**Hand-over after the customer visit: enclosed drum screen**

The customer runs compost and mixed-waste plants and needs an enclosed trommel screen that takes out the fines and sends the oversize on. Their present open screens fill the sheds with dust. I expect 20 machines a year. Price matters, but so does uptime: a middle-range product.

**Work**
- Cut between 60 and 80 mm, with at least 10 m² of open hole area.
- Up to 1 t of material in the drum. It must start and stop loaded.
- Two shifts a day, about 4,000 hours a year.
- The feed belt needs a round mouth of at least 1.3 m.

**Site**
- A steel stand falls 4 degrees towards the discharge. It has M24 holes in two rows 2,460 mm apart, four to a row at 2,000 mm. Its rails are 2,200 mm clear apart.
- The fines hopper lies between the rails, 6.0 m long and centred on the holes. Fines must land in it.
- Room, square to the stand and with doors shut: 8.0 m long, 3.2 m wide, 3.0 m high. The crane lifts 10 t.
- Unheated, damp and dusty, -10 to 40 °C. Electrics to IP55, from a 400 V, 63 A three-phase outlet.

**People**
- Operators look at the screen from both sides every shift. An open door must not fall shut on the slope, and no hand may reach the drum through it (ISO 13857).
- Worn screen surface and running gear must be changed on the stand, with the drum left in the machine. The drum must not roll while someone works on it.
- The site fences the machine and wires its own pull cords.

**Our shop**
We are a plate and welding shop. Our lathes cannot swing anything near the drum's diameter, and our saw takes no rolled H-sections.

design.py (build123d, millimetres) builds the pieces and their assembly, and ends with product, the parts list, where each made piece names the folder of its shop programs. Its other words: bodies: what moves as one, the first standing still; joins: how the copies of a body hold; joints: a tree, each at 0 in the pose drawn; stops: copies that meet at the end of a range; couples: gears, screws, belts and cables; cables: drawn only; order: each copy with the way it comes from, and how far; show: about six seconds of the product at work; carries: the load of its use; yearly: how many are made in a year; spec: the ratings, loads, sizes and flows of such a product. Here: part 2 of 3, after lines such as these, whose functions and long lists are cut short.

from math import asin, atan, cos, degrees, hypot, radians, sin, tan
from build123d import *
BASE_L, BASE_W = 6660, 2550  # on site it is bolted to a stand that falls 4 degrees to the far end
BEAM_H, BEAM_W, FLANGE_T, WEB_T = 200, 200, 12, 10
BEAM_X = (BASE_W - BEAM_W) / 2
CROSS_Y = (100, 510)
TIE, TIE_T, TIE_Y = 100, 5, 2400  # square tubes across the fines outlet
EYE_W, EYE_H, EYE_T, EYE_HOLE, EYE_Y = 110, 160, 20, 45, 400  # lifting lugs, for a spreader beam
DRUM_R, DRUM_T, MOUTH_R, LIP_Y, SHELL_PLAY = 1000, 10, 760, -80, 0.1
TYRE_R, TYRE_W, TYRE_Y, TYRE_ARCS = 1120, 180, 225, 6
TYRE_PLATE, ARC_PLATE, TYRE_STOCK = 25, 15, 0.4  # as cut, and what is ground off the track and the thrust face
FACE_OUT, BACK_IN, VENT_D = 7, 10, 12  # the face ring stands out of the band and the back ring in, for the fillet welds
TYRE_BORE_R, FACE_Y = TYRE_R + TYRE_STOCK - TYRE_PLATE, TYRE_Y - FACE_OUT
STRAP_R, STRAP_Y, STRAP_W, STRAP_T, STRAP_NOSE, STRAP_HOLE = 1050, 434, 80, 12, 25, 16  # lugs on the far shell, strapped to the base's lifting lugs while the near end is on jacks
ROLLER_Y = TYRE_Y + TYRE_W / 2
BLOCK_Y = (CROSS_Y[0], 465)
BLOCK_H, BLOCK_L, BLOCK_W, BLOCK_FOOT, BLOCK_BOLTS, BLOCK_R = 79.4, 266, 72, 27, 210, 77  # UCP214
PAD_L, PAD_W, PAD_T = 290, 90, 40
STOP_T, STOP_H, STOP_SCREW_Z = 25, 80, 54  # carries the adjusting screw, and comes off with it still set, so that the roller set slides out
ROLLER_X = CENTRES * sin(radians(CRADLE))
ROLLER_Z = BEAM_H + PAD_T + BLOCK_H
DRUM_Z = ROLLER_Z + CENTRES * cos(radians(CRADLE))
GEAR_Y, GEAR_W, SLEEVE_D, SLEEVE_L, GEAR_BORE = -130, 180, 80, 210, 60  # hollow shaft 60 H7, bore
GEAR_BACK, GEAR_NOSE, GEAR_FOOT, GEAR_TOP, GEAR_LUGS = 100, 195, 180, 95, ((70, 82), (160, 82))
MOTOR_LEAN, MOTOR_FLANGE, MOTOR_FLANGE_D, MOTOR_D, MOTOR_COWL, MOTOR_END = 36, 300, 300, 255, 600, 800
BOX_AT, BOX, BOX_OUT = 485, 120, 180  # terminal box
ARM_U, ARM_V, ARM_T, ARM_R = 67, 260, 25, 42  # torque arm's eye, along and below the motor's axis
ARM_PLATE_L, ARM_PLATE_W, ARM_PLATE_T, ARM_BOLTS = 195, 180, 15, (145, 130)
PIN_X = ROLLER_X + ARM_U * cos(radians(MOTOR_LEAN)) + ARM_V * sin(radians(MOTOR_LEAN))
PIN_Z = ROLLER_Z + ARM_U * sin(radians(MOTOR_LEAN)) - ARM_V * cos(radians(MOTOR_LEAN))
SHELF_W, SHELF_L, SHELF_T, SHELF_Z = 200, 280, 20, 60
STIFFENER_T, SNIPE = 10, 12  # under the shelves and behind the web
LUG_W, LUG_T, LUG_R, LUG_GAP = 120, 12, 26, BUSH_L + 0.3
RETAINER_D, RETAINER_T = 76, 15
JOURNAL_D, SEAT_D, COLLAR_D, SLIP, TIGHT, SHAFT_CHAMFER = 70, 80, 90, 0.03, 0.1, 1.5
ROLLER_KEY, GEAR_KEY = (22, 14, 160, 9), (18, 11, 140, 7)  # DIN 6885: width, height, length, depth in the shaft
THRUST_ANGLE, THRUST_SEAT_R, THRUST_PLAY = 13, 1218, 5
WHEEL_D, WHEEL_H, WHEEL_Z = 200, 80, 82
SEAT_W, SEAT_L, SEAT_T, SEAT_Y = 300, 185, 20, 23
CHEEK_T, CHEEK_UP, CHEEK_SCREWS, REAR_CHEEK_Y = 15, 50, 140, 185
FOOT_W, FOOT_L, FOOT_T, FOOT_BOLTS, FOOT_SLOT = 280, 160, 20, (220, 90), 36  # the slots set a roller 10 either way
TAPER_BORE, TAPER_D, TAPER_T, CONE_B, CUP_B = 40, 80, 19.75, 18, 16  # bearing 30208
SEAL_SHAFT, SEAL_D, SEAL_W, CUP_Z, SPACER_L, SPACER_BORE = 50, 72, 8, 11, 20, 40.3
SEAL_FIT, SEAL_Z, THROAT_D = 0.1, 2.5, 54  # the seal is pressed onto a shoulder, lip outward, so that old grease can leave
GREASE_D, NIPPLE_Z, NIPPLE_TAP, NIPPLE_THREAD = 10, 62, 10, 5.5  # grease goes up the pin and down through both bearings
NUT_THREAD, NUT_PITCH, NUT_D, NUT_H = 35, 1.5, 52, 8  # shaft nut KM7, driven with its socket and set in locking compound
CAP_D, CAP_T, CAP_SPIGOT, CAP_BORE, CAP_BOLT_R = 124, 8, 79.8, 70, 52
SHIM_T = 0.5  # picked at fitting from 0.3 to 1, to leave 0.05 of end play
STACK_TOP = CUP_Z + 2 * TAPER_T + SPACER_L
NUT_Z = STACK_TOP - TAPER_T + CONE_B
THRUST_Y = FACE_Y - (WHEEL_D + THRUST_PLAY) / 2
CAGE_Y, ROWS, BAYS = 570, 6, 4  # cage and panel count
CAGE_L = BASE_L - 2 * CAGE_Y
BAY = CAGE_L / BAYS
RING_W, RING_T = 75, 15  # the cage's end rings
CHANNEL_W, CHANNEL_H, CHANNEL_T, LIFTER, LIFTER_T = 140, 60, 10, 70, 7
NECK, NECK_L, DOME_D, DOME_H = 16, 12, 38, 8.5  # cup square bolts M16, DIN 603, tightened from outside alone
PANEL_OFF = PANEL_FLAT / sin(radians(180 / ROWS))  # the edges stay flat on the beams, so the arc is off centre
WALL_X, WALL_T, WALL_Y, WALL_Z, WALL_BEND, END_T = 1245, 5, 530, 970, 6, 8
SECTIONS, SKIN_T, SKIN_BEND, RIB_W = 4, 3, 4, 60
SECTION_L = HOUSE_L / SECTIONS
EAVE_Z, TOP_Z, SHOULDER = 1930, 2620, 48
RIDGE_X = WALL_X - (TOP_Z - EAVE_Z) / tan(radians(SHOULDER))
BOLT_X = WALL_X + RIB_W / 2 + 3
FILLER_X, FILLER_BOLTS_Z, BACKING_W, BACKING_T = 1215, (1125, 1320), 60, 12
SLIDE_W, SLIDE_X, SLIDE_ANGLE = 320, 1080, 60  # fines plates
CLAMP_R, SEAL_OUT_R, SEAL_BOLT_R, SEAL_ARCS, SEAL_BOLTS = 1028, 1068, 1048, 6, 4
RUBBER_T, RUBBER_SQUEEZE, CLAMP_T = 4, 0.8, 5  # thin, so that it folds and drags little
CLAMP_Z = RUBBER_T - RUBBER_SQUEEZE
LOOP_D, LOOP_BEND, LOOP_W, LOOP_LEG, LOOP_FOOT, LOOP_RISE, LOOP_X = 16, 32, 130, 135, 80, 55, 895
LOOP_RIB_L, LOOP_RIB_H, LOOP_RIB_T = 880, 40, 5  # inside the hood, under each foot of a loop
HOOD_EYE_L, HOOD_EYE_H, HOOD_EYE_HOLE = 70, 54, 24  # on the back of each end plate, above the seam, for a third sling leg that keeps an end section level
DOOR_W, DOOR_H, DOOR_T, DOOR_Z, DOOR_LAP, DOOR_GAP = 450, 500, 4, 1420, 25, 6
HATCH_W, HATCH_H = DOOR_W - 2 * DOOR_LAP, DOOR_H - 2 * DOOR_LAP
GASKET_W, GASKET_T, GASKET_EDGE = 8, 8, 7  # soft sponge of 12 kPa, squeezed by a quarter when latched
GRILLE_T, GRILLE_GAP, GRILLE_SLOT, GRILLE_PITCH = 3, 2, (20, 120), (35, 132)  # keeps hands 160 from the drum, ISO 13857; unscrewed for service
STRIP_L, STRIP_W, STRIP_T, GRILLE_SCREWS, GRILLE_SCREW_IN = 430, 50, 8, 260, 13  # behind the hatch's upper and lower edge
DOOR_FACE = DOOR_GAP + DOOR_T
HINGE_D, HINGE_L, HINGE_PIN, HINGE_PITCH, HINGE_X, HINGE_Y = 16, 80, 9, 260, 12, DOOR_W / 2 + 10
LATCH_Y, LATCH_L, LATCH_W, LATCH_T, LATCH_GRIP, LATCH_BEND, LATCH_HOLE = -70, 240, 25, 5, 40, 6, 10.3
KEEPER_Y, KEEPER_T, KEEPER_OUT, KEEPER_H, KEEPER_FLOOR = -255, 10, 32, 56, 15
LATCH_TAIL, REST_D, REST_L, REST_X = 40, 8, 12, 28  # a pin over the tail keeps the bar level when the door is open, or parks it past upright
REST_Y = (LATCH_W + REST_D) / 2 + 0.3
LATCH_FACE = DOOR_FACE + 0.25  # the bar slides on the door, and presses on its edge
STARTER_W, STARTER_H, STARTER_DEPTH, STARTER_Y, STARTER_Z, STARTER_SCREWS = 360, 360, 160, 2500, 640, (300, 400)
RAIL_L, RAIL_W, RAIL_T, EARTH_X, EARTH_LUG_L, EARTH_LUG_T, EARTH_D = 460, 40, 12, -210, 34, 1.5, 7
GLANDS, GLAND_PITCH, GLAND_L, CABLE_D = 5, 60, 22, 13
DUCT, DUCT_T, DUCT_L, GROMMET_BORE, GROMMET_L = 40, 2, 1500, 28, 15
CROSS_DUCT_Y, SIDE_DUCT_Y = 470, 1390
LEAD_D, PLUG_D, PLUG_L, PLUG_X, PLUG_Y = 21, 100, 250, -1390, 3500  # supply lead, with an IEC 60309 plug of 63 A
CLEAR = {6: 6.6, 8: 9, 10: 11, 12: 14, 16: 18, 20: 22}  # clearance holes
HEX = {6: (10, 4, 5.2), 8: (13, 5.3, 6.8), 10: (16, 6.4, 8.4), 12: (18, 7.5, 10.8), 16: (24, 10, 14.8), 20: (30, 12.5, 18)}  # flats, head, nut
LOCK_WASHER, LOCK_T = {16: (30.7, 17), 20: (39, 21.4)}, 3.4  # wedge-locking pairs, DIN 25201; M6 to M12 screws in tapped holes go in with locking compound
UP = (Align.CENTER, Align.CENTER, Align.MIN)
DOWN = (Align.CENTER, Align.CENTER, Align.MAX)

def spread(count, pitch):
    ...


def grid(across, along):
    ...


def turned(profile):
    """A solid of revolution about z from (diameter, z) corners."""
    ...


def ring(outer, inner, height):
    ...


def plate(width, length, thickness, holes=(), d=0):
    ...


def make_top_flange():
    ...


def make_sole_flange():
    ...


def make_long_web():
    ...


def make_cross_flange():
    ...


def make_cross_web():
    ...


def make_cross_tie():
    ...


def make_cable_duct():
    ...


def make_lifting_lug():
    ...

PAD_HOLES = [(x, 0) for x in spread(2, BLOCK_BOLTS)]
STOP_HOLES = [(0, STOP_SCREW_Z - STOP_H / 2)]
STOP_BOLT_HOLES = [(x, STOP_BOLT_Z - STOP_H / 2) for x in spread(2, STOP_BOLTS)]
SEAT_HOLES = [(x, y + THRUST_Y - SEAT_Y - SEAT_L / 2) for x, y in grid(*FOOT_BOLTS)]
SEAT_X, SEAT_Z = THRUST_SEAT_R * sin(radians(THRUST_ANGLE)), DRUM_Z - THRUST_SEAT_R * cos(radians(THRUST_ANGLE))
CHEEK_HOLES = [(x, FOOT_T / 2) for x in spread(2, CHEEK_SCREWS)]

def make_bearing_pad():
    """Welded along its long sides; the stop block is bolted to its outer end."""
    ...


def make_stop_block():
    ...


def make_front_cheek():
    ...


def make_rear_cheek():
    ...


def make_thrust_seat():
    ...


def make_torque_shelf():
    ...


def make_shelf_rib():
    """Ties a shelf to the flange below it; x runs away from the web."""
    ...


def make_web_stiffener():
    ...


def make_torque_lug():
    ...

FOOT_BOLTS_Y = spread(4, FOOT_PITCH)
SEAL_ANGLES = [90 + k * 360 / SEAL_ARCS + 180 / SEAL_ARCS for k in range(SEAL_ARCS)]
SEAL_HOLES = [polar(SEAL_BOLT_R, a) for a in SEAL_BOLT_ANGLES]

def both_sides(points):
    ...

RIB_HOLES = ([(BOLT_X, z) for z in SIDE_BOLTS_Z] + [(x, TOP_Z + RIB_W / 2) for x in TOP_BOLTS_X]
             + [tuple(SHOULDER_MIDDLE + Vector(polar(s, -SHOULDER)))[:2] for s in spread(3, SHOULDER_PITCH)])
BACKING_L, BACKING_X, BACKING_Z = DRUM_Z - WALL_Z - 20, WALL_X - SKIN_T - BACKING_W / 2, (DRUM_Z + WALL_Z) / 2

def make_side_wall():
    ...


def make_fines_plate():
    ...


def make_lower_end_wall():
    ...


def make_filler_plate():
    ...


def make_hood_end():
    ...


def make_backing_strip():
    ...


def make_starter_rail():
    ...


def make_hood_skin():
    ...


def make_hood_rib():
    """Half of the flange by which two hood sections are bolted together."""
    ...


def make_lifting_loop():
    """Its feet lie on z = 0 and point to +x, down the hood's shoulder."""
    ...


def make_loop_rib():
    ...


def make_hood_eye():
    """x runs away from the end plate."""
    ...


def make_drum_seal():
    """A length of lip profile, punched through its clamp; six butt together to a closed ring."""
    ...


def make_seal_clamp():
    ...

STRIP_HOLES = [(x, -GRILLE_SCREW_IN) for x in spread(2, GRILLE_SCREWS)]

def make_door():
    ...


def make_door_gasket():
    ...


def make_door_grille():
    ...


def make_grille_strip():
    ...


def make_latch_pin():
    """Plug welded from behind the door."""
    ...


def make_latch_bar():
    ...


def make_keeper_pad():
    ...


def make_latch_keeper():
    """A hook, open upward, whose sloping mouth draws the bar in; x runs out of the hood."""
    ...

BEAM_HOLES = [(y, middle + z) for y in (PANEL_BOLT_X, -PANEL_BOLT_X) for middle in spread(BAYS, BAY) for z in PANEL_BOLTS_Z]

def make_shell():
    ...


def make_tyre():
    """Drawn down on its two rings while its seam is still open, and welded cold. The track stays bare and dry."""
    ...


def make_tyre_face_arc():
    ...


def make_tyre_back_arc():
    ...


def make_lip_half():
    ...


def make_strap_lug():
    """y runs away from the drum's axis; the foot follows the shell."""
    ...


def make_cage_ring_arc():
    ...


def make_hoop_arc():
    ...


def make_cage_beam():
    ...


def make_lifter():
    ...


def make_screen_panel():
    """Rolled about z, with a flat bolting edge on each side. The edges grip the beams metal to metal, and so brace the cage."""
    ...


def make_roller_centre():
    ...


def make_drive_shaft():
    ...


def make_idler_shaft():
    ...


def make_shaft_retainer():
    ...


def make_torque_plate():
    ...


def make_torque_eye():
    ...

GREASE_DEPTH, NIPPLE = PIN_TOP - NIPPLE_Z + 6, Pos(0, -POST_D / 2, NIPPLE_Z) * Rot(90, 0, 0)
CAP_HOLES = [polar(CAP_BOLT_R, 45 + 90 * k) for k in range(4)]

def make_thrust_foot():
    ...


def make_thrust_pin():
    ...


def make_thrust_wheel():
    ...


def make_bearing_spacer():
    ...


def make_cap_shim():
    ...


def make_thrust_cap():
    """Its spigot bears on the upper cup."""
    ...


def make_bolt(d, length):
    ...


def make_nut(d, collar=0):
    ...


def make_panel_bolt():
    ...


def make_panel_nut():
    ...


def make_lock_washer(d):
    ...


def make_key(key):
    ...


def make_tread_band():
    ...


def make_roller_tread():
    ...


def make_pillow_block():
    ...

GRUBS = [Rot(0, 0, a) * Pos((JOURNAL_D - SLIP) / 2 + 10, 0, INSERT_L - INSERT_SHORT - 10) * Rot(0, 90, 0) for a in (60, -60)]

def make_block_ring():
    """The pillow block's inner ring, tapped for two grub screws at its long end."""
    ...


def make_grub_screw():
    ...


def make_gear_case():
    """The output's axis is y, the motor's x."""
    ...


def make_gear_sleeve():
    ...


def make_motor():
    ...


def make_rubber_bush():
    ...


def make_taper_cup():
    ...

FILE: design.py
def make_taper_cone():
    back = TAPER_T - CONE_B
    return turned([(TAPER_BORE, back), (65.4 + back / 2, back), (73.4, CUP_B), (57, CUP_B), (57, TAPER_T), (TAPER_BORE, TAPER_T)])

def make_shaft_seal():
    return turned([(SEAL_D + SEAL_FIT, 0), (SEAL_D + SEAL_FIT, SEAL_W), (SEAL_D - 6, SEAL_W), (SEAL_D - 6, 2), (SEAL_SHAFT + 6, 2), (SEAL_SHAFT + 4, SEAL_W), (SEAL_SHAFT, 6), (SEAL_SHAFT + 3, 0)])


def make_lock_nut():
    with BuildPart() as nut:
        add(ring(NUT_D, NUT_THREAD, NUT_H))
        with PolarLocations(NUT_D / 2, 4):
            Box(4, 5, 2 * NUT_H, mode=Mode.SUBTRACT)
    return nut.part


def make_grease_nipple():
    with BuildPart() as nipple:
        add(turned([(0, -NIPPLE_THREAD), (10, -NIPPLE_THREAD), (10, 0), (6, 0), (6, 3), (5, 4.5), (5, 6), (6.5, 7), (6.5, 8), (3, 10.5), (0, 10.5)]))
        with BuildSketch():
            RegularPolygon(11 / 2, 6, major_radius=False)
        extrude(amount=3)
    return nipple.part


def make_hinge_pin_leaf():
    """The lower half of a flag hinge; z is its axis, y points out of the hood."""
    with BuildPart() as leaf:
        Cylinder(HINGE_D / 2, HINGE_L / 2, align=DOWN)
        Cylinder(HINGE_PIN / 2, HINGE_L / 2 - 10, align=UP)
        with Locations((0, -HINGE_X, 0)):
            Box(25, 6, HINGE_L / 2, align=(Align.MAX, Align.MIN, Align.MAX))
    return leaf.part


def make_hinge_eye_leaf():
    with BuildPart() as leaf:
        Cylinder(HINGE_D / 2, HINGE_L / 2, align=UP)
        with Locations((0, DOOR_FACE - HINGE_X, 0)):
            Box(55, 5, HINGE_L / 2, align=Align.MIN)
        Cylinder(HINGE_PIN / 2 + 0.1, HINGE_L / 2 - 8, align=UP, mode=Mode.SUBTRACT)
    return leaf.part


def make_shoulder_screw():
    with BuildPart() as screw:
        add(turned([(0, -13), (8, -13), (8, -2.8), (6.25, -2.8), (6.25, 0), (10, 0), (10, 10), (16, 10), (16, 17), (0, 17)]))
        with BuildSketch(Plane.XY.offset(17)):
            RegularPolygon(2.5, 6, major_radius=False)
        extrude(amount=-4.2, mode=Mode.SUBTRACT)
    return screw.part


def make_starter():
    with BuildPart() as box:
        add(plate(STARTER_W, STARTER_SCREWS[1] + RAIL_W, 2, grid(*STARTER_SCREWS), CLEAR[8]))
        with BuildSketch():
            RectangleRounded(STARTER_W, STARTER_H, 10)
        extrude(amount=STARTER_DEPTH)
        with Locations((-90, 70, STARTER_DEPTH)):
            Box(65, 65, 8, align=UP)
            Box(14, 55, 32, align=UP)  # main switch
        with Locations((90, 70, STARTER_DEPTH)):
            Cylinder(20, 35, align=UP)  # emergency stop
        with Locations(*[(x, -50, STARTER_DEPTH) for x in (-120, -60, 60, 120)]):
            Cylinder(14, 12, align=UP)  # inch forward and back, start and stop
        with Locations(*[Pos(x, -STARTER_H / 2, STARTER_DEPTH / 2) * Rot(90, 0, 0) for x in spread(GLANDS, GLAND_PITCH)]):
            Cylinder(15, GLAND_L, align=UP)  # glands for the frame's earth, the supply, the two motors and the site's stop circuit
    return box.part


def make_earth_lug():
    with BuildPart() as lug:
        with BuildSketch(), Locations((0, -EARTH_LUG_L / 4)):
            SlotCenterToCenter(EARTH_LUG_L / 2, 15, rotation=90)
        extrude(amount=EARTH_LUG_T)
        with Locations(Pos(0, -EARTH_LUG_L, 4) * Rot(-90, 0, 0)):
            Cylinder(4, EARTH_LUG_L - 18, align=UP)  # crimp barrel
        Hole(8.4 / 2)
    return lug.part


def make_grommet():
    """A plug for a duct's end; z points out of the duct."""
    with BuildPart() as grommet:
        with BuildSketch():
            RectangleRounded(DUCT - 1, DUCT - 1, 2 * DUCT_T)
        extrude(amount=3)
        with BuildSketch():
            RectangleRounded(DUCT - 2 * DUCT_T + 1, DUCT - 2 * DUCT_T + 1, DUCT_T + 0.5)
        extrude(amount=-GROMMET_L)
        Hole(GROMMET_BORE / 2)
    return grommet.part


def make_supply_plug():
    return turned([(0, 0), (36, 0), (40, 30), (70, 70), (76, 150), (PLUG_D, 150), (PLUG_D, 180), (70, 180), (70, PLUG_L), (62, PLUG_L), (62, 185), (0, 185)])


# ---- Places
SIDES = (1, -1)
HALF_TURN = Rot(0, 0, 180)
ENDS = [Location(), Pos(0, BASE_L) * HALF_TURN]  # the far end repeats the near one
MIDDLES = [Pos(0, BASE_L / 2), Pos(0, BASE_L / 2) * HALF_TURN]  # right and left
FACING = Rot(90, 0, 0)  # x across, y up, z toward the near end
ALONG = Rot(-90, 0, 0)  # z toward the far end
FLIP = Rot(180, 0, 0)
DRUM = Pos(0, 0, DRUM_Z) * ALONG
ROW = [DRUM * Rot(0, 0, k * 360 / ROWS) for k in range(ROWS)]
TYRE_PLACES = [end * DRUM * Rot(0, 0, k * 360 / TYRE_ARCS) for end in ENDS for k in range(TYRE_ARCS)]
BETWEEN = [row * Rot(0, 0, 180 / ROWS) for row in ROW]
STRAP_LUGS = [ENDS[1] * DRUM * Rot(0, 0, 90 - 90 * side) * Pos(STRAP_R, 0, STRAP_Y) for side in SIDES]
BAY_Y = [BASE_L / 2 + y for y in spread(BAYS, BAY)]
PANEL_FIXINGS = [(row * Pos(DRUM_R, y, BASE_L / 2 + z) * Rot(0, 90, 0), y) for row in ROW for y, z in BEAM_HOLES]
STATIONS = [end * Pos(side * ROLLER_X, 0) for end in ENDS for side in SIDES]
SHAFTS = [station * Pos(0, 0, ROLLER_Z) * ALONG * Rot(0, 0, -90) for station in STATIONS]
PADS = [end * Pos(side * ROLLER_X, y, BEAM_H) * Rot(0, 0, 90 - 90 * side) for end in ENDS for side in SIDES for y in BLOCK_Y]
RINGS = [shaft * Pos(0, 0, y) * turn for shaft in SHAFTS for y, turn in zip(BLOCK_Y, (FLIP, Location()))]
STOPS = [pad * Pos(PAD_L / 2, 0, STOP_H / 2) * Plane.YZ.location for pad in PADS]
BLOCK_FIXINGS = [pad * Pos(x, y, PAD_T + BLOCK_FOOT) for pad in PADS for x, y in PAD_HOLES]
GEARS = [Pos(side * ROLLER_X, GEAR_Y, ROLLER_Z) * Rot(0, 0, 90 - 90 * side) * Rot(0, -MOTOR_LEAN, 0) for side in SIDES]
RETAINERS = [shaft * Pos(0, 0, GEAR_Y - SLEEVE_L / 2) * FLIP for shaft in SHAFTS[:2]]
ARM_FIXINGS = [gear * Pos(ARM_U + x, y, -GEAR_FOOT - ARM_PLATE_T) * FLIP for gear in GEARS for x, y in grid(*ARM_BOLTS)]
ARM_PINS = [Pos(side * PIN_X, GEAR_Y, PIN_Z) * FACING for side in SIDES]
SEATS = [end * Pos(side * SEAT_X, 0, SEAT_Z) * Rot(0, -side * THRUST_ANGLE, 0) for end in ENDS for side in SIDES]
CHEEKS = [(end * Pos(side * SEAT_X, 0, SEAT_Z) * Rot(0, -side * THRUST_ANGLE, 0), Rot(0, 0, 90 - 90 * side) * FACING * Pos(0, 0, -CHEEK_T / 2)) for end in ENDS for side in SIDES]
FEET = [seat * Pos(0, THRUST_Y) for seat in SEATS]
WHEELS = [foot * Pos(0, 0, FOOT_T + WHEEL_Z) for foot in FEET]
TAPERS = [wheel * place for wheel in WHEELS for place in (Pos(0, 0, CUP_Z), Pos(0, 0, STACK_TOP) * FLIP)]
FOOT_FIXINGS = [seat * Pos(x, y + SEAT_Y + SEAT_L / 2, FOOT_T) for seat in SEATS for x, y in SEAT_HOLES]
END_WALLS = [end * Pos(0, WALL_Y + WALL_T) * FACING for end in ENDS]
FILLERS = [end * Pos(0, WALL_Y + WALL_T - END_T / 2) * turn * FACING * Pos(0, 0, -END_T / 2) for end in ENDS for turn in (Location(), HALF_TURN)]
SEALS = [wall * Pos(0, DRUM_Z, END_T) * Rot(0, 0, a) for wall in END_WALLS for a in SEAL_ANGLES]

HOOD_Y = [BASE_L / 2 + y for y in spread(SECTIONS, SECTION_L)]
JOINT_Y = [y + SECTION_L / 2 for y in HOOD_Y[:-1]]
HOOD_SIDES = [Pos(0, y) * turn for y in HOOD_Y for turn in (Location(), HALF_TURN)]

RIB_FIXINGS = [Pos(x, y, z) * FACING for y in JOINT_Y for x, z in both_sides(RIB_HOLES)]
HOOD_FIXINGS = [side * Pos(BOLT_X, y, WALL_Z) for side in HOOD_SIDES for y in FOOT_BOLTS_Y]
DOORS = [Pos(side * WALL_X, y, DOOR_Z) * Rot(0, 90 - 90 * side, 0) * Plane.YZ.location for y in HOOD_Y for side in SIDES]
HANDED = list(zip(DOORS, SIDES * SECTIONS))
UPRIGHT = [door * Pos(0, 0, DOOR_GAP + DOOR_T / 2) * Rot(90 - 90 * side, 0, 0) for door, side in HANDED]  # the left ones are turned over
GRILLE_EDGES = [door * turn * Pos(0, HATCH_H / 2) for door in DOORS for turn in (Location(), HALF_TURN)]
KEEPERS = [door * Pos(KEEPER_Y, -side * LATCH_W / 2) * Rot(0, 0, 90 - 90 * side) for door, side in HANDED]
RIGHT_HINGES, LEFT_HINGES = [[Pos(side * (WALL_X + HINGE_X), y + HINGE_Y, DOOR_Z + z) * Rot(0, 0, -90 * side) for y in HOOD_Y for z in spread(2, HINGE_PITCH)] for side in SIDES]
STARTER = Pos(-WALL_X - RAIL_T, STARTER_Y, STARTER_Z) * HALF_TURN * Plane.YZ.location
EARTH = STARTER * Pos(EARTH_X, -STARTER_SCREWS[1] / 2)
DUCTS = [Pos(0, CROSS_DUCT_Y, FLANGE_T + DUCT / 2), Pos(-WALL_X - DUCT / 2, SIDE_DUCT_Y, BEAM_H + DUCT / 2) * Rot(0, 0, -90)]
GROMMETS = [duct * Rot(0, 90 * side, 0) * Pos(0, 0, DUCT_L / 2) for duct in DUCTS for side in SIDES]
SHELF_EDGES = [Pos(side * PIN_X + x, CROSS_Y[0], FLANGE_T) for side in SIDES for x in spread(2, SHELF_W - STIFFENER_T)]
OFF_WEB = Plane.YZ.location * Pos(WEB_T / 2, 0, -STIFFENER_T / 2)
SHOULDERS = [side * Pos((WALL_X + RIDGE_X) / 2, y, (EAVE_Z + TOP_Z) / 2) * Rot(0, SHOULDER, 0) for side in HOOD_SIDES for y in spread(2, LOOP_W)]
LATCHES = [door * Pos(LATCH_Y, 0) for door in DOORS]


def at(places, piece, move=Location()):
    return [place * move * piece for place in places]


if __name__ == "__main__":
    assembly = Compound(children=[
        *at(MIDDLES, make_sole_flange(), Pos(BEAM_X, 0)),  # Sole flange
        *at(MIDDLES, make_long_web(), Pos(BEAM_X - WEB_T / 2, 0, BEAM_H / 2) * Rot(0, 90, 0)),  # Long web
        *at(MIDDLES, make_top_flange(), Pos(BEAM_X, 0, BEAM_H - FLANGE_T)),  # Top flange
        *at([end * Pos(0, y, z) for z in (0, BEAM_H - FLANGE_T) for end in ENDS for y in CROSS_Y], make_cross_flange()),  # Cross flange
        *at([end * Pos(0, y + WEB_T / 2, BEAM_H / 2) for end in ENDS for y in CROSS_Y], make_cross_web(), FACING),  # Cross web
        *at(ENDS, make_cross_tie(), Pos(0, TIE_Y, BEAM_H / 2)),  # Cross tie
        *at([end * Pos(side * BEAM_X - EYE_T / 2, EYE_Y, BEAM_H) for end in ENDS for side in SIDES], make_lifting_lug(), Plane.YZ.location),  # Lifting lug
        *at(PADS, make_bearing_pad()),  # Bearing pad
        *at(STOPS, make_stop_block()),  # Stop block
        *at([seat * Pos(0, SEAT_Y - CHEEK_T / 2) * turn for seat, turn in CHEEKS], make_front_cheek()),  # Front cheek
        *at([seat * Pos(0, REAR_CHEEK_Y) * turn for seat, turn in CHEEKS], make_rear_cheek()),  # Rear cheek
        *at(SEATS, make_thrust_seat(), Pos(0, SEAT_Y + SEAT_L / 2, -SEAT_T)),  # Thrust seat
        *at([Pos(side * PIN_X, CROSS_Y[0] - (WEB_T + SHELF_L) / 2, SHELF_Z - SHELF_T) for side in SIDES], make_torque_shelf()),  # Torque shelf
        *at(SHELF_EDGES, make_shelf_rib(), HALF_TURN * OFF_WEB),  # Shelf rib
        *at(SHELF_EDGES, make_web_stiffener(), OFF_WEB),  # Web stiffener
        *at([pin * Rot(0, 90 - 90 * side, 0) * Pos(0, 0, z) for pin, side in zip(ARM_PINS, SIDES) for z in (LUG_GAP / 2, -LUG_GAP / 2 - LUG_T)], make_torque_lug()),  # Torque lug
        *at(MIDDLES, make_side_wall()),  # Side wall
        *at(MIDDLES, make_fines_plate(), Pos(SLIDE_X, 0, BEAM_H) * Rot(0, -SLIDE_ANGLE, 0) * Pos(SLIDE_W / 2, 0)),  # Fines plate
        *at([STARTER * Pos(0, y, -RAIL_T) for y in spread(2, STARTER_SCREWS[1])], make_starter_rail()),  # Starter rail
        STARTER * make_starter(),  # Starter-1
        *at([STARTER * Pos(x, y, 2) for x, y in grid(*STARTER_SCREWS)], make_bolt(8, 12)),  # Starter screw
        EARTH * make_earth_lug(),  # Earth lug-1
        EARTH * Pos(0, 0, EARTH_LUG_T) * make_bolt(8, 12),  # Earth screw-1
        *at(DUCTS, make_cable_duct()),  # Cable duct
        *at(GROMMETS, make_grommet()),  # Grommet
        Pos(PLUG_X, PLUG_Y, PLUG_D / 2) * ALONG * make_supply_plug(),  # Supply plug-1
        *at(END_WALLS, make_lower_end_wall()),  # Lower end wall
        *at(ENDS, make_shell(), DRUM * Pos(0, 0, LIP_Y + DRUM_T)),  # Shell
        *at(ENDS, make_tyre(), DRUM * Pos(0, 0, TYRE_Y)),  # Tyre
        *at(TYRE_PLACES, make_tyre_face_arc(), Pos(0, 0, FACE_Y + ARC_PLATE - TYRE_STOCK) * FLIP),  # Tyre face arc
        *at(TYRE_PLACES, make_tyre_back_arc(), Pos(0, 0, TYRE_Y + TYRE_W - BACK_IN - ARC_PLATE)),  # Tyre back arc
        *at([DRUM * Rot(0, 0, 90 * side) for side in SIDES], make_lip_half(), Pos(0, 0, LIP_Y)),  # Lip half
        *at(STRAP_LUGS, make_strap_lug(), Rot(0, 0, -90)),  # Strap lug
        *at([row * Pos(0, 0, y) for y in (CAGE_Y - RING_T, CAGE_Y + CAGE_L) for row in ROW], make_cage_ring_arc()),  # Cage ring arc
        *at(ROW, make_cage_beam(), Pos(DRUM_R, 0, BASE_L / 2) * Rot(0, 0, -90)),  # Cage beam
        *at([row * Pos(PANEL_OFF, 0, y + (BAY - RING_T) / 2) for row in BETWEEN for y in BAY_Y[:-1]], make_hoop_arc()),  # Hoop arc
        *at([row * Pos(PANEL_OFF, 0, y) for row in BETWEEN for y in BAY_Y], make_screen_panel()),  # Screen panel
        *at([row * Pos(DRUM_R - DRUM_T, 0, y) for row in ROW for y in BAY_Y], make_lifter(), Rot(0, 180, 0)),  # Lifter
        *at([place * Pos(0, 0, -DRUM_T - LIFTER_T * (y > 0)) for place, y in PANEL_FIXINGS], make_panel_bolt(), FLIP),  # Panel bolt
        *at([place for place, _ in PANEL_FIXINGS], make_panel_nut(), Pos(0, 0, CHANNEL_T)),  # Panel nut
        *at(SHAFTS[:2], make_drive_shaft()),  # Drive shaft
        *at(SHAFTS[2:], make_idler_shaft()),  # Idler shaft
        *at(SHAFTS, make_key(ROLLER_KEY), Pos(SEAT_D / 2 - ROLLER_KEY[3], 0, ROLLER_Y) * Rot(0, 90, 0)),  # Roller key
        *at(SHAFTS, make_roller_centre(), Pos(0, 0, ROLLER_Y)),  # Roller centre
        *at(SHAFTS, make_tread_band(), Pos(0, 0, ROLLER_Y)),  # Tread band
        *at(SHAFTS, make_roller_tread(), Pos(0, 0, ROLLER_Y)),  # Roller tread
        *at(PADS, make_pillow_block(), Pos(0, 0, PAD_T)),  # Pillow block
        *at(RINGS, make_block_ring()),  # Pillow block ring
        *at([inner * grub for inner in RINGS for grub in GRUBS], make_grub_screw()),  # Grub screw
        *at(BLOCK_FIXINGS, make_lock_washer(20)),  # Block washer
        *at(BLOCK_FIXINGS, make_bolt(20, 60), Pos(0, 0, LOCK_T)),  # Block bolt
        *at([stop * Pos(x, y, STOP_T) for stop in STOPS for x, y in STOP_BOLT_HOLES], make_bolt(12, 45)),  # Stop bolt
        *at(STOPS, make_bolt(20, 70), Pos(*STOP_HOLES[0], 70 - (PAD_L - BLOCK_L) / 2)),  # Adjusting screw
        *at(STOPS, make_nut(20), Pos(*STOP_HOLES[0], STOP_T)),  # Adjusting nut
        *at(SHAFTS[:2], make_key(GEAR_KEY), Pos(GEAR_BORE / 2 - GEAR_KEY[3], 0, GEAR_Y) * Rot(0, 90, 0)),  # Gear key
        *at(GEARS, make_gear_case()),  # Gear case
        *at(GEARS, make_motor()),  # Motor
        *at(SHAFTS[:2], make_gear_sleeve(), Pos(0, 0, GEAR_Y)),  # Gear sleeve
        *at(RETAINERS, make_shaft_retainer()),  # Shaft retainer
        *at(RETAINERS, make_lock_washer(20), Pos(0, 0, RETAINER_T)),  # Retainer washer
        *at(RETAINERS, make_bolt(20, 60), Pos(0, 0, RETAINER_T + LOCK_T)),  # Retainer bolt
        *at(GEARS, make_torque_plate(), Pos(ARM_U, 0, -GEAR_FOOT) * FLIP),  # Torque plate
        *at(GEARS, make_torque_eye(), Pos(ARM_U, -ARM_T / 2, -ARM_V) * ALONG),  # Torque eye
        *at(ARM_PINS, make_rubber_bush()),  # Rubber bush
        *at(ARM_FIXINGS, make_lock_washer(16)),  # Arm washer
        *at(ARM_FIXINGS, make_bolt(16, 40), Pos(0, 0, LOCK_T)),  # Arm bolt
        *at(ARM_PINS, make_bolt(16, 100), Pos(0, 0, LUG_GAP / 2 + LUG_T)),  # Torque bolt
        *at(ARM_PINS, make_nut(16, 4.8), FLIP * Pos(0, 0, LUG_GAP / 2 + LUG_T)),  # Torque nut
        *at(FEET, make_thrust_foot()),  # Thrust foot
        *at(FEET, make_thrust_pin(), Pos(0, 0, FOOT_T)),  # Thrust pin
        *at(WHEELS, make_thrust_wheel()),  # Thrust wheel
        *at(FEET, make_grease_nipple(), Pos(0, 0, FOOT_T) * NIPPLE),  # Grease nipple
        *at(WHEELS, make_shaft_seal(), Pos(0, 0, SEAL_Z + SEAL_W) * FLIP),  # Shaft seal
        *at(TAPERS, make_taper_cup()),  # Taper cup
        *at(TAPERS, make_taper_cone()),  # Taper cone
        *at(WHEELS, make_bearing_spacer(), Pos(0, 0, CUP_Z + TAPER_T)),  # Bearing spacer
        *at(WHEELS, make_lock_nut(), Pos(0, 0, NUT_Z)),  # Lock nut
        *at(WHEELS, make_cap_shim(), Pos(0, 0, WHEEL_H)),  # Cap shim
        *at(WHEELS, make_thrust_cap(), Pos(0, 0, WHEEL_H + SHIM_T)),  # Thrust cap
        *at([wheel * Pos(x, y, WHEEL_H + SHIM_T + CAP_T) for wheel in WHEELS for x, y in CAP_HOLES], make_bolt(6, 20)),  # Cap screw
        *at(FOOT_FIXINGS, make_lock_washer(16)),  # Foot washer
        *at(FOOT_FIXINGS, make_bolt(16, 40), Pos(0, 0, LOCK_T)),  # Foot bolt
        *at([foot * Pos(x, -FOOT_L / 2 - 50, z) for foot in FEET for x, z in CHEEK_HOLES], make_bolt(12, 50), FACING),  # Thrust screw
        *at([seat * Pos(x, SEAT_Y - CHEEK_T, z) for seat in SEATS for x, z in CHEEK_HOLES], make_nut(12), FACING),  # Thrust nut
        *at([Pos(0, y) for y in HOOD_Y], make_hood_skin()),  # Hood skin
        *at([Pos(0, y + z) * turn for y in JOINT_Y for z in spread(2, WALL_T) for turn in (Location(), HALF_TURN)], make_hood_rib(), FACING * Pos(0, 0, -WALL_T / 2)),  # Hood rib
        *at(END_WALLS, make_hood_end()),  # Hood end
        *at([end * Pos(0, WALL_Y + WALL_T + BACKING_T / 2) * turn for end in ENDS for turn in (Location(), HALF_TURN)], make_backing_strip(), Pos(BACKING_X, BACKING_T / 2, BACKING_Z) * FACING),  # Backing strip
        *at(HOOD_SIDES, make_lifting_loop(), Pos(LOOP_X, 0, EAVE_Z + (WALL_X - LOOP_X) * tan(radians(SHOULDER))) * Rot(0, SHOULDER, 0)),  # Lifting loop
        *at(SHOULDERS, make_loop_rib(), Pos(0, LOOP_RIB_T / 2, -SKIN_T - LOOP_RIB_H / 2) * FACING),  # Loop rib
        *at(ENDS, make_hood_eye(), Pos(-END_T / 2, WALL_Y + WALL_T, TOP_Z + RIB_W - HOOD_EYE_H) * Plane.YZ.location),  # Hood eye

        *at(GRILLE_EDGES, make_grille_strip(), Pos(0, 0, -SKIN_T - STRIP_T)),  # Grille strip
        *at(DOORS, make_door_grille(), Pos(0, 0, -SKIN_T)),  # Door grille

        *at([edge * Pos(x, y, GRILLE_T - SKIN_T) for edge in GRILLE_EDGES for x, y in STRIP_HOLES], make_bolt(6, 12)),  # Grille screw
        *at(RIB_FIXINGS, make_bolt(12, 30), Pos(0, 0, WALL_T)),  # Rib bolt
        *at(RIB_FIXINGS, make_nut(12, 3.6), FLIP * Pos(0, 0, WALL_T)),  # Rib nut
        *at(HOOD_FIXINGS, make_bolt(12, 25), Pos(0, 0, SKIN_T)),  # Hood bolt
        *at(HOOD_FIXINGS, make_nut(12, 3.6), FLIP * Pos(0, 0, WALL_T)),  # Hood nut
        *at(FILLERS, make_filler_plate()),  # Filler plate
        *at([wall * Pos(side * FILLER_X, z, END_T) for wall in END_WALLS for side in SIDES for z in FILLER_BOLTS_Z], make_bolt(12, 20)),  # Filler bolt
        *at(SEALS, make_drum_seal()),  # Drum seal
        *at(SEALS, make_seal_clamp(), Pos(0, 0, CLAMP_Z)),  # Seal clamp
        *at([seal * Pos(x, y, CLAMP_Z + CLAMP_T) for seal in SEALS for x, y in SEAL_HOLES], make_bolt(8, 20)),  # Seal screw
        *at(UPRIGHT, make_door(), Pos(0, 0, -DOOR_T / 2)),  # Door
        *at(DOORS, make_door_gasket(), Pos(0, 0, DOOR_GAP - GASKET_T)),  # Door gasket
        *at(RIGHT_HINGES, make_hinge_pin_leaf()),  # Hinge pin leaf
        *at(RIGHT_HINGES, make_hinge_eye_leaf()),  # Hinge eye leaf
        *at(LEFT_HINGES, mirror(make_hinge_pin_leaf(), Plane.YZ)),  # Left hinge pin leaf
        *at(LEFT_HINGES, mirror(make_hinge_eye_leaf(), Plane.YZ)),  # Left hinge eye leaf
        *at(KEEPERS, make_keeper_pad()),  # Keeper pad
        *at(KEEPERS, make_latch_keeper(), Rot(0, -90, 0) * Pos(0, 0, -KEEPER_T / 2)),  # Latch keeper
        *at([door * Pos(LATCH_Y + REST_X, side * REST_Y) for door, side in HANDED], make_latch_pin(), Pos(0, 0, DOOR_GAP + REST_L / 2)),  # Latch pin
        *at(LATCHES, make_latch_bar(), Pos(0, 0, LATCH_FACE)),  # Latch bar
        *at([latch * Pos(0, 0, z) for latch in LATCHES for z in (DOOR_FACE + 6, DOOR_FACE + 8)], ring(20, 10.5, 2)),  # Latch washer
        *at(LATCHES, make_shoulder_screw(), Pos(0, 0, DOOR_FACE)),  # Latch screw
        *at(LATCHES, make_nut(8, 2.4), Pos(0, 0, DOOR_GAP) * FLIP),  # Latch nut
    ])


def family(names, material, finish):
    return {name: {"folder": name.lower().replace(" ", "_"), "material": material, "finish": finish} for name in names.split(", ")}


def bought(what, material, finish, grams, **more):
    return {"bought": what, "material": material, "finish": finish, "grams": grams, **more}


def thread(male, d, pitch, start, end):
    return {"male": male, "d": d, "pitch": pitch, "from": list(start), "to": list(end)}


def batch(name, count, k=0):
    """The names of the k-th lot of so many copies."""
    return [f"{name}-{k * count + n + 1}" for n in range(count)]


def one(name, k):
    return f"{name}-{k + 1}"


def spot(place, *point):
    return list((place * Pos(*point)).position)


def way(place, *direction):
    return list((place * Pos(*direction)).position - place.position)


def put(names, direction=(0, 0, 1), travel=300):
    return {"put": [names] if isinstance(names, str) else names, "from": list(direction), "travel": travel}


def lead(names, *moves):
    return {"put": [names] if isinstance(names, str) else names, "path": [list(move) for move in moves]}


def built_aside(name, steps, direction=(0, 0, 1), travel=300):
    return [{"group": name, "steps": steps}, put("@" + name, direction, travel)]


def welds(a, *others):
    return [[a, b, "weld"] for b in others]


def base_welds():
    yield from welds("Side wall-2", *batch("Starter rail", 2), "Cable duct-2") + welds("Cable duct-1", "Cross flange-2")
    for k in range(2):
        yield from welds(one("Long web", k), one("Sole flange", k), one("Top flange", k), *batch("Cross web", 4), *batch("Cross tie", 2))
        yield from welds(one("Sole flange", k), *batch("Cross flange", 4))
        yield from welds(one("Top flange", k), *batch("Cross flange", 4, 1), one("Lifting lug", k), one("Lifting lug", 3 - k), one("Side wall", k), one("Fines plate", k))
        yield from welds(one("Side wall", k), one("Fines plate", k), *batch("Lower end wall", 2))
        yield from welds(one("Lower end wall", k), one("Cross flange", 5 + 2 * k))
        yield from welds(one("Torque shelf", k), "Cross web-1", *batch("Torque lug", 2, k), *batch("Shelf rib", 2, k))
        yield from welds(one("Torque plate", k), one("Torque eye", k))
    for k in range(4):
        yield from welds(one("Cross web", k), one("Cross flange", k), one("Cross flange", 4 + k))
        yield from welds(one("Shelf rib", k), "Cross web-1", "Cross flange-1") + welds(one("Web stiffener", k), "Cross web-1", "Cross flange-1", "Cross flange-5")
        yield from welds(one("Thrust foot", k), one("Thrust pin", k))
        for upright in (one("Front cheek", k), one("Rear cheek", k)):
            yield from welds(upright, one("Thrust seat", k), one("Cross flange", 4 + k // 2 * 2))
    for k in range(len(PADS)):
        yield from welds(one("Cross flange", 4 + k // 4 * 2 + k % 2), one("Bearing pad", k))


def tyre_rings(end):
    return batch("Tyre back arc", TYRE_ARCS, end), batch("Tyre face arc", TYRE_ARCS, end)


def drum_welds():
    yield from welds("Lip half-1", "Lip half-2", "Shell-1") + welds("Lip half-2", "Shell-1") + welds("Shell-2", *batch("Strap lug", 2))
    for end in range(2):
        arcs = batch("Cage ring arc", ROWS, end)
        yield from welds(one("Shell", end), *arcs)
        for side in tyre_rings(end):
            for k, arc in enumerate(side):
                yield from welds(arc, side[k - 1], one("Shell", end), one("Tyre", end))
        for k in range(ROWS):
            yield from welds(arcs[k], arcs[k - 1], one("Cage beam", k))  # the beam's end is bevelled and welded through, and its back dressed to clear the panels
    for k in range(ROWS):
        for hoop in batch("Hoop arc", BAYS - 1, k):
            yield from welds(hoop, one("Cage beam", k), one("Cage beam", (k + 1) % ROWS))


def hood_flanges(k):
    """The plates at the near and the far end of a hood section."""
    return (batch("Hood rib", 2, 2 * k - 1) if k else ["Hood end-1"]), (batch("Hood rib", 2, 2 * k) if k < SECTIONS - 1 else ["Hood end-2"])


def leaves(half, door):
    return batch(f"{HINGE_NAMES[door % 2]} {half} leaf", 2, door // 2)


def hood_fittings(k, side):
    strips = {0: [one("Backing strip", side)], SECTIONS - 1: [one("Backing strip", 3 - side)]}.get(k, [])
    door = 2 * k + side
    return [*strips, *batch("Grille strip", 2, door), *batch("Loop rib", 2, door)], [one("Lifting loop", door), one("Keeper pad", door), *leaves("pin", door)]


def hood_welds():
    for k in range(SECTIONS):
        near, far = hood_flanges(k)
        for name in [*near, *far, *[name for side in range(2) for names in hood_fittings(k, side) for name in names]]:
            yield from welds(name, one("Hood skin", k))
    for end in range(2):
        yield from welds(one("Hood eye", end), one("Hood end", end))
    for k in range(2 * (SECTIONS - 1)):
        yield from welds(*batch("Hood rib", 2, k))
    for k in range(len(DOORS)):
        yield from welds(one("Keeper pad", k), one("Latch keeper", k))
        yield from welds(one("Door", k), one("Latch pin", k), *leaves("eye", k)) + [[one("Door gasket", k), one("Door", k), "glue"]]


def press_fits():
    for k in range(4):
        yield from [[one("Roller centre", k), name, "press"] for name in (SHAFT_NAMES[k], one("Tread band", k))]
        yield from [[one("Thrust wheel", k), name, "press"] for name in (one("Shaft seal", k), *batch("Taper cup", 2, k))]
    yield from [[one("Rubber bush", k), one("Torque eye", k), "press"] for k in range(2)]
    yield from [[one("Grommet", k), one("Cable duct", k // 2), "press"] for k in range(len(GROMMETS))]


def base_order():
    for names in (batch("Sole flange", 2), batch("Cross flange", 4), batch("Long web", 2), batch("Cross web", 4), batch("Cross tie", 2), batch("Web stiffener", 4),
                  batch("Shelf rib", 4), "Cable duct-1", batch("Top flange", 2), batch("Cross flange", 4, 1), batch("Bearing pad", 8),
                  batch("Lifting lug", 4), batch("Rear cheek", 4), batch("Thrust seat", 4), batch("Front cheek", 4)):
        yield put(names)
    yield from [put(batch("Torque shelf", 2), (0, -1, 0)), put(batch("Torque lug", 4))]
    yield from [put(batch(name, 2), travel=900) for name in ("Side wall", "Lower end wall", "Fines plate")]
    yield put([*batch("Starter rail", 2), "Cable duct-2"], (-1, 0, 0))


def roller_order(k):
    shaft, blocks = SHAFTS[k], list(zip(batch("Pillow block", 2, k), batch("Pillow block ring", 2, k)))
    wheel = built_aside(f"roller {k + 1}", [put(one("Roller centre", k)), put([one("Tread band", k), one("Roller tread", k)], way(shaft, 0, 0, -1), 160)], way(shaft, 0, 0, -1), 700)
    grubs = [put(one("Grub screw", n), way(RINGS[n // 2] * GRUBS[n % 2], 0, 0, 1), 20) for n in range(4 * k, 4 * k + 4)]
    yield from built_aside(f"roller set {k + 1}", [put(SHAFT_NAMES[k]), put(one("Roller key", k), way(shaft, 1, 0, 0), 30), *wheel,
                                                  put(list(blocks[0]), way(shaft, 0, 0, -1), 400), put(list(blocks[1]), way(shaft, 0, 0, 1), 120), *grubs], travel=900)
    yield from [put(batch("Block washer", 4, k), travel=150), put(batch("Block bolt", 4, k), travel=200)]
    for n in (2 * k, 2 * k + 1):
        out = way(STOPS[n], 0, 0, 1)
        yield from [put(one("Stop block", n), out, 70), put(batch("Stop bolt", 2, n), out, 70)]
        yield from built_aside(f"adjuster {n + 1}", [put(one("Adjusting screw", n)), put(one("Adjusting nut", n), way(STOPS[n], 0, 0, -1), 70)], out, 70)


def thrust_order(k):
    up, out = way(SEATS[k], 0, 0, 1), way(SEATS[k], 0, -1, 0)
    lower, upper = zip(batch("Taper cup", 2, k), batch("Taper cone", 2, k))
    wheel = built_aside(f"wheel {k + 1}", [put(one("Thrust wheel", k)), put(one("Shaft seal", k), up, 90), put(list(lower), up, 90)], up, 100)
    rest = [one("Bearing spacer", k), list(upper), one("Lock nut", k), one("Cap shim", k), one("Thrust cap", k), batch("Cap screw", 4, k)]
    yield from built_aside(f"thrust roller {k + 1}", [put(one("Thrust foot", k)), put(one("Thrust pin", k), up, 40), put(one("Grease nipple", k), out, 20),
                                                     *wheel, *[put(names, up, 90) for names in rest]], up)
    yield from [put(batch(name, 4, k), up, 220) for name in ("Foot washer", "Foot bolt")]
    for n in (2 * k, 2 * k + 1):
        yield from built_aside(f"thrust adjuster {n + 1}", [put(one("Thrust screw", n)), put(one("Thrust nut", n), way(SEATS[k], 0, 1, 0), 50)], out, 60)


def tyre_order(end, outward):
    for side in tyre_rings(end):
        yield from [put(arc, way(TYRE_PLACES[end * TYRE_ARCS + k], 1, 0, 0)) for k, arc in enumerate(side)]
    yield put(one("Tyre", end), outward, 600)


def drum_order():
    near, far, fixings = (0, -1, 0), (0, 1, 0), len(BEAM_HOLES)
    yield from [put("Shell-1"), *tyre_order(0, near), put("Lip half-1", near), put("Lip half-2", near)]
    yield from [put(one("Cage ring arc", k), way(row, 1, 0, 0)) for k, row in enumerate(ROW)]
    yield put(batch("Cage beam", ROWS), far)
    yield from [put(batch("Hoop arc", BAYS - 1, k), way(row, 1, 0, 0)) for k, row in enumerate(BETWEEN)]
    yield from [put(one("Cage ring arc", ROWS + k), far) for k in range(ROWS)]
    yield from [put("Shell-2", far), *tyre_order(1, far)]
    yield from [put(one("Strap lug", k), way(place, 1, 0, 0)) for k, place in enumerate(STRAP_LUGS)]
    yield from [lead(batch("Screen panel", BAYS, k), way(row, -400, 0, 0), (0, BASE_L, 0)) for k, row in enumerate(BETWEEN)]
    for k, row in enumerate(ROW):
        yield from [lead(names, way(row, -300, 0, 0), (0, BASE_L, 0)) for names in (batch("Lifter", BAYS, k), batch("Panel bolt", fixings, k))]
        yield put(batch("Panel nut", fixings, k), way(row, 1, 0, 0), 100)


def seal_order(arcs):
    for k in [end * SEAL_ARCS + arc for end in range(2) for arc in arcs]:
        for names in (one("Drum seal", k), one("Seal clamp", k), batch("Seal screw", SEAL_BOLTS, k)):
            yield lead(names, way(SEALS[k], 0, 0, 30), (0, 0, 1000) if arcs == LOW_ARCS else way(SEALS[k], 700, 0, 0))


def drive_order(k):
    near, gear = (0, -1, 0), GEARS[k]
    yield from [put(one("Gear key", k), travel=30), put([one(name, k) for name in ("Gear case", "Motor", "Gear sleeve")], near)]
    yield from [put(one(name, k), near, 80) for name in ("Shaft retainer", "Retainer washer", "Retainer bolt")]
    arm = [put(one("Torque plate", k)), put(one("Torque eye", k), way(gear, 0, 0, -1), 50), put(one("Rubber bush", k), near, 60)]
    yield from built_aside(f"torque arm {k + 1}", arm, way(gear, 1, 0, 0), 400)
    yield from [put(batch(name, 4, k), way(gear, 0, 0, -1), 45) for name in ("Arm washer", "Arm bolt")]
    yield from [put(one("Torque bolt", k), near, 120), put(one("Torque nut", k), (0, 1, 0), 40)]


def hood_order(k):
    near, far = hood_flanges(k)
    steps = [put(one("Hood skin", k))] + [put(name, (0, -1, 0)) for name in near] + [put(name, (0, 1, 0)) for name in far]
    if k in END_SECTIONS:
        steps.append(put(one("Hood eye", END_SECTIONS.index(k))))
    for side, x in enumerate(SIDES):
        inside, outside = hood_fittings(k, side)
        steps += [put(inside, (0, 0, -1), 1700), put(outside, (x, 0, 0)), put(one("Latch keeper", 2 * k + side), (x, 0, 0))]
    yield from built_aside(f"hood {k + 1}", steps, travel=1800)
    yield from [put(batch("Hood bolt", 8, k), travel=60), put(batch("Hood nut", 8, k), (0, 0, -1), 40)]
    if k:
        count = 2 * len(RIB_HOLES)
        yield from [put(batch("Rib bolt", count, k - 1), (0, -1, 0), 50), put(batch("Rib nut", count, k - 1), (0, 1, 0), 40)]


def filler_order(k):
    yield lead(one("Filler plate", k), way(END_WALLS[k // 2], 0, 0, 20), way(END_WALLS[k // 2], 600 * SIDES[k % 2], 0, 0))
    yield put(batch("Filler bolt", 2, k), way(END_WALLS[k // 2], 0, 0, 1), 50)


def door_order(k):
    out, back = way(DOORS[k], 0, 0, 1), way(DOORS[k], 0, 0, -1)
    inner, outer = batch("Latch washer", 2, k)
    screw = [put(one("Latch screw", k))] + [put(name, back, 40) for name in (outer, inner, one("Latch bar", k))]
    yield from [put(one("Door grille", k), out, 40), put(batch("Grille screw", 4, k), out, 40)]
    yield {"group": f"door {k + 1}", "steps": [put(one("Door", k)), put([one("Latch pin", k), *leaves("eye", k)], out, 40), put(one("Door gasket", k), back, 20),
                                               *built_aside(f"latch {k + 1}", screw, out, 40), put(one("Latch nut", k), back, 30)]}
    yield lead(f"@door {k + 1}", (0, 0, HINGE_L / 2 + 10), way(DOORS[k], 0, 0, 200))


def wiring_order():
    yield from [put(one("Grommet", k), way(place, 0, 0, 1), 30) for k, place in enumerate(GROMMETS)]
    yield from [put(names, (-1, 0, 0)) for names in ("Starter-1", batch("Starter screw", 4), "Earth lug-1", "Earth screw-1", "Supply plug-1")]


def cable(d, finish, run):
    return {"d": d, "finish": finish, "through": [["frame", point, direction] for point, direction in run]}


def gland(k):
    return spot(STARTER, spread(GLANDS, GLAND_PITCH)[k], -STARTER_H / 2 - GLAND_L, STARTER_DEPTH / 2), [0, 0, 1]


def through_duct(k, off=0):
    return [(spot(DUCTS[k], side * (DUCT_L / 2 + 20), 0, off), way(DUCTS[k], -1, 0, 0)) for side in SIDES]


def motor_cable(k):
    """7 x 2.5 mm2: three phases, earth and the brake. The motors face each other, so two phases are swapped on the left one."""
    gear, gap = GEARS[k], sum(CROSS_Y) / 2
    run = [(spot(gear, BOX_AT, BOX_OUT - 32, -BOX / 2 - GLAND_L), way(gear, 0, 0, -1))]
    if k == 0:  # down between the cross beams, and across behind the rollers
        run += [([1000, gap + 40, BEAM_H], [0, 0, -1]), *through_duct(0), ([-1000, gap, BEAM_H], [0, 0, 1])]
    else:  # round the back of the motor
        run += [(spot(gear, BOX_AT - 30, 0, -MOTOR_D / 2 - 12), way(gear, 0, -1, 0)), ([-1100, gap - 100, BEAM_H + 60], [-0.3, 1, -0.5])]
    off = CABLE_D * (k - 0.5)
    run += [([-WALL_X - DUCT / 2, EYE_Y - 40, BEAM_H + DUCT / 2 + off], [0, 1, 0]), *through_duct(1, off), gland(2 + k)]
    return cable(CABLE_D, "black rubber", run)


def supply_lead():
    """4 x 10 mm2, three phases and earth."""
    return cable(LEAD_D, "black rubber", [([PLUG_X, PLUG_Y, PLUG_D / 2], [0, -1, 0]), ([PLUG_X, PLUG_Y - 450, LEAD_D], [0, -1, 0]), gland(1)])


def earth_lead():
    """10 mm2, from a bare spot on the frame to the starter's earth bar."""
    return cable(EARTH_D, "#7fae1e plastic", [(spot(EARTH, 0, -EARTH_LUG_L, 4), [0, 0, -1]), (spot(EARTH, 45, -110, 45), way(EARTH, 1, 0, 1)), gland(0)])


def hinge(name, at, axis, on="frame", **more):
    return {"name": name, "type": "hinge", "on": on, "moves": name, "at": at, "axis": axis, **more}


def rolls_on(follows, drive, a, b):
    return {"follows": follows, "drive": drive, "between": [a, b], "friction": True}


ROLLERS = ["right drive", "left drive", "left idler", "right idler"]
SHAFT_NAMES = batch("Drive shaft", 2) + batch("Idler shaft", 2)
LOW_ARCS, HIGH_ARCS, END_SECTIONS = (2, 3), (0, 1, 4, 5), (0, SECTIONS - 1)
HINGE_NAMES = ("Hinge", "Left hinge")
DOOR_SWING, LATCH_LIFT = 176, 60  # until the grip meets the hood, and until the bar is free
LATCH_SWING = round(180 - degrees(atan(REST_Y / REST_X) + asin((LATCH_W + REST_D) / 2 / hypot(REST_X, REST_Y))), 1)
S235, S355, CRMO = "mild steel S235", "structural steel S355", "alloy steel 42CrMo4"
CREAM, RED, YELLOW, GREY = "#ece5c8 paint", "#c2403f paint", "#e0a52c paint", "#6c767c paint"
GEARMOTOR = "helical-bevel geared motor 7.5 kW 400 V, 22:1, 66 rpm, 1030 N m, hollow shaft 60 H7, IP55, oil filled for 36 degrees, with spring-applied brake"
PRESS_ON = "press-on tyre 413 x 178 x 285.8, polyurethane 92 Shore A bonded to a steel band, 4000 kg"
PILLOW = "pillow block UCP214, shaft 70, 79.4 high, bolts 210 apart"
TAPER = "tapered roller bearing 40 x 80 x 19.75, series 302"
HINGE = "weld-on lift-off flag hinge 16 x 80"

product = {
    "name": "Enclosed trommel screen",
    "yearly": 20,
    "pieces": {
        **family("Sole flange, Long web, Top flange", S235, CREAM),  # too long for the booth: painted by hand with the welded base
        **family("Cross flange, Cross web, Cross tie, Lifting lug, Bearing pad, Stop block, Front cheek, Rear cheek, Shelf rib, Web stiffener, Cable duct, "
                 "Thrust seat, Torque shelf, Torque lug, Torque plate, Torque eye, Thrust foot, Side wall, Fines plate, Lower end wall, Hood skin, Hood rib, "
                 "Hood end, Hood eye, Backing strip, Loop rib, Grille strip, Door grille, Keeper pad, Filler plate, Seal clamp, Starter rail", S235, CREAM),
        **family("Thrust pin, Lifting loop", S355, CREAM),
        **family("Shell, Lip half, Strap lug, Tyre back arc, Cage ring arc, Cage beam, Hoop arc", S235, RED),
        **family("Screen panel, Lifter", S355, "#5a2024 paint"),
        **family("Tyre, Tyre face arc", S355, "#5c554e steel"),
        **family("Door, Latch keeper, Latch pin", S235, YELLOW),
        **family("Latch bar", S355, YELLOW),
        **family("Roller centre", "ductile iron", "#f09a10 paint"),

        **family("Drive shaft, Idler shaft", CRMO, "steel"),
        **family("Thrust wheel", CRMO, "blackened steel"),
        **family("Thrust cap", "steel C45", "blackened steel"),
        **family("Bearing spacer", S355, "steel"),
        **family("Cap shim", "steel DC01", "steel"),
        **family("Shaft retainer", S235, "zinc steel"),
        **family("Door gasket", "foam", "black rubber"),  # EPDM sponge; drawn free, with its squeeze in the hood

        **{name: {"bought": size} for name, size in {
            "Block bolt": "ISO4017 M20x60", "Adjusting screw": "ISO4017 M20x70",
            "Adjusting nut": "ISO4032 M20", "Stop bolt": "ISO4017 M12x45", "Grille screw": "ISO4017 M6x12",
            "Retainer bolt": "ISO4017 M20x60", "Arm bolt": "ISO4017 M16x40", "Torque nut": "ISO7040 M16",
            "Cap screw": "ISO4017 M6x20", "Foot bolt": "ISO4017 M16x40", "Thrust screw": "ISO4017 M12x50", "Thrust nut": "ISO4032 M12",
            "Rib bolt": "ISO4017 M12x30", "Rib nut": "ISO7040 M12", "Hood bolt": "ISO4017 M12x25", "Hood nut": "ISO7040 M12",
            "Filler bolt": "ISO4017 M12x20", "Seal screw": "ISO4017 M8x20", "Grub screw": "ISO4026 M10x10", "Starter screw": "ISO4017 M8x12",
            "Earth screw": "ISO4017 M8x12", "Latch washer": "ISO7089 M10", "Latch nut": "ISO7040 M8"}.items()},
        **{name: bought(f"wedge-locking washer pair M{d}, wide, DIN 25201", "steel", "zinc steel", grams)
           for name, d, grams in (("Block washer", 20, 21), ("Retainer washer", 20, 21), ("Foot washer", 16, 13), ("Arm washer", 16, 13))},
        "Panel bolt": bought("carriage bolt M16 x 50, DIN 603, class 8.8", "bolt steel 23MnB4", "zinc steel", 120, threads=[thread(True, 16, 2, (0, 0, -NECK_L), (0, 0, -50))]),
        "Panel nut": bought("self-locking flange nut M16, EN 1664, class 8", "steel", "zinc steel", 50, threads=[thread(False, 16, 2, (0, 0, 0), (0, 0, HEX[16][2]))]),
        "Torque bolt": bought("hexagon bolt with shank ISO 4014 M16 x 100, 8.8", "bolt steel 23MnB4", "zinc steel", 190, threads=[thread(True, 16, 2, (0, 0, -62), (0, 0, -100))]),
        "Gear case": bought(GEARMOTOR, "cast iron", GREY, 68000, threads=[thread(False, 16, 2, (ARM_U + x, y, -GEAR_FOOT), (ARM_U + x, y, 32 - GEAR_FOOT)) for x, y in grid(*ARM_BOLTS)]),
        "Motor": bought(GEARMOTOR, "cast iron", GREY, 78000),
        "Gear sleeve": bought(GEARMOTOR, "steel C45", "steel", 3500),
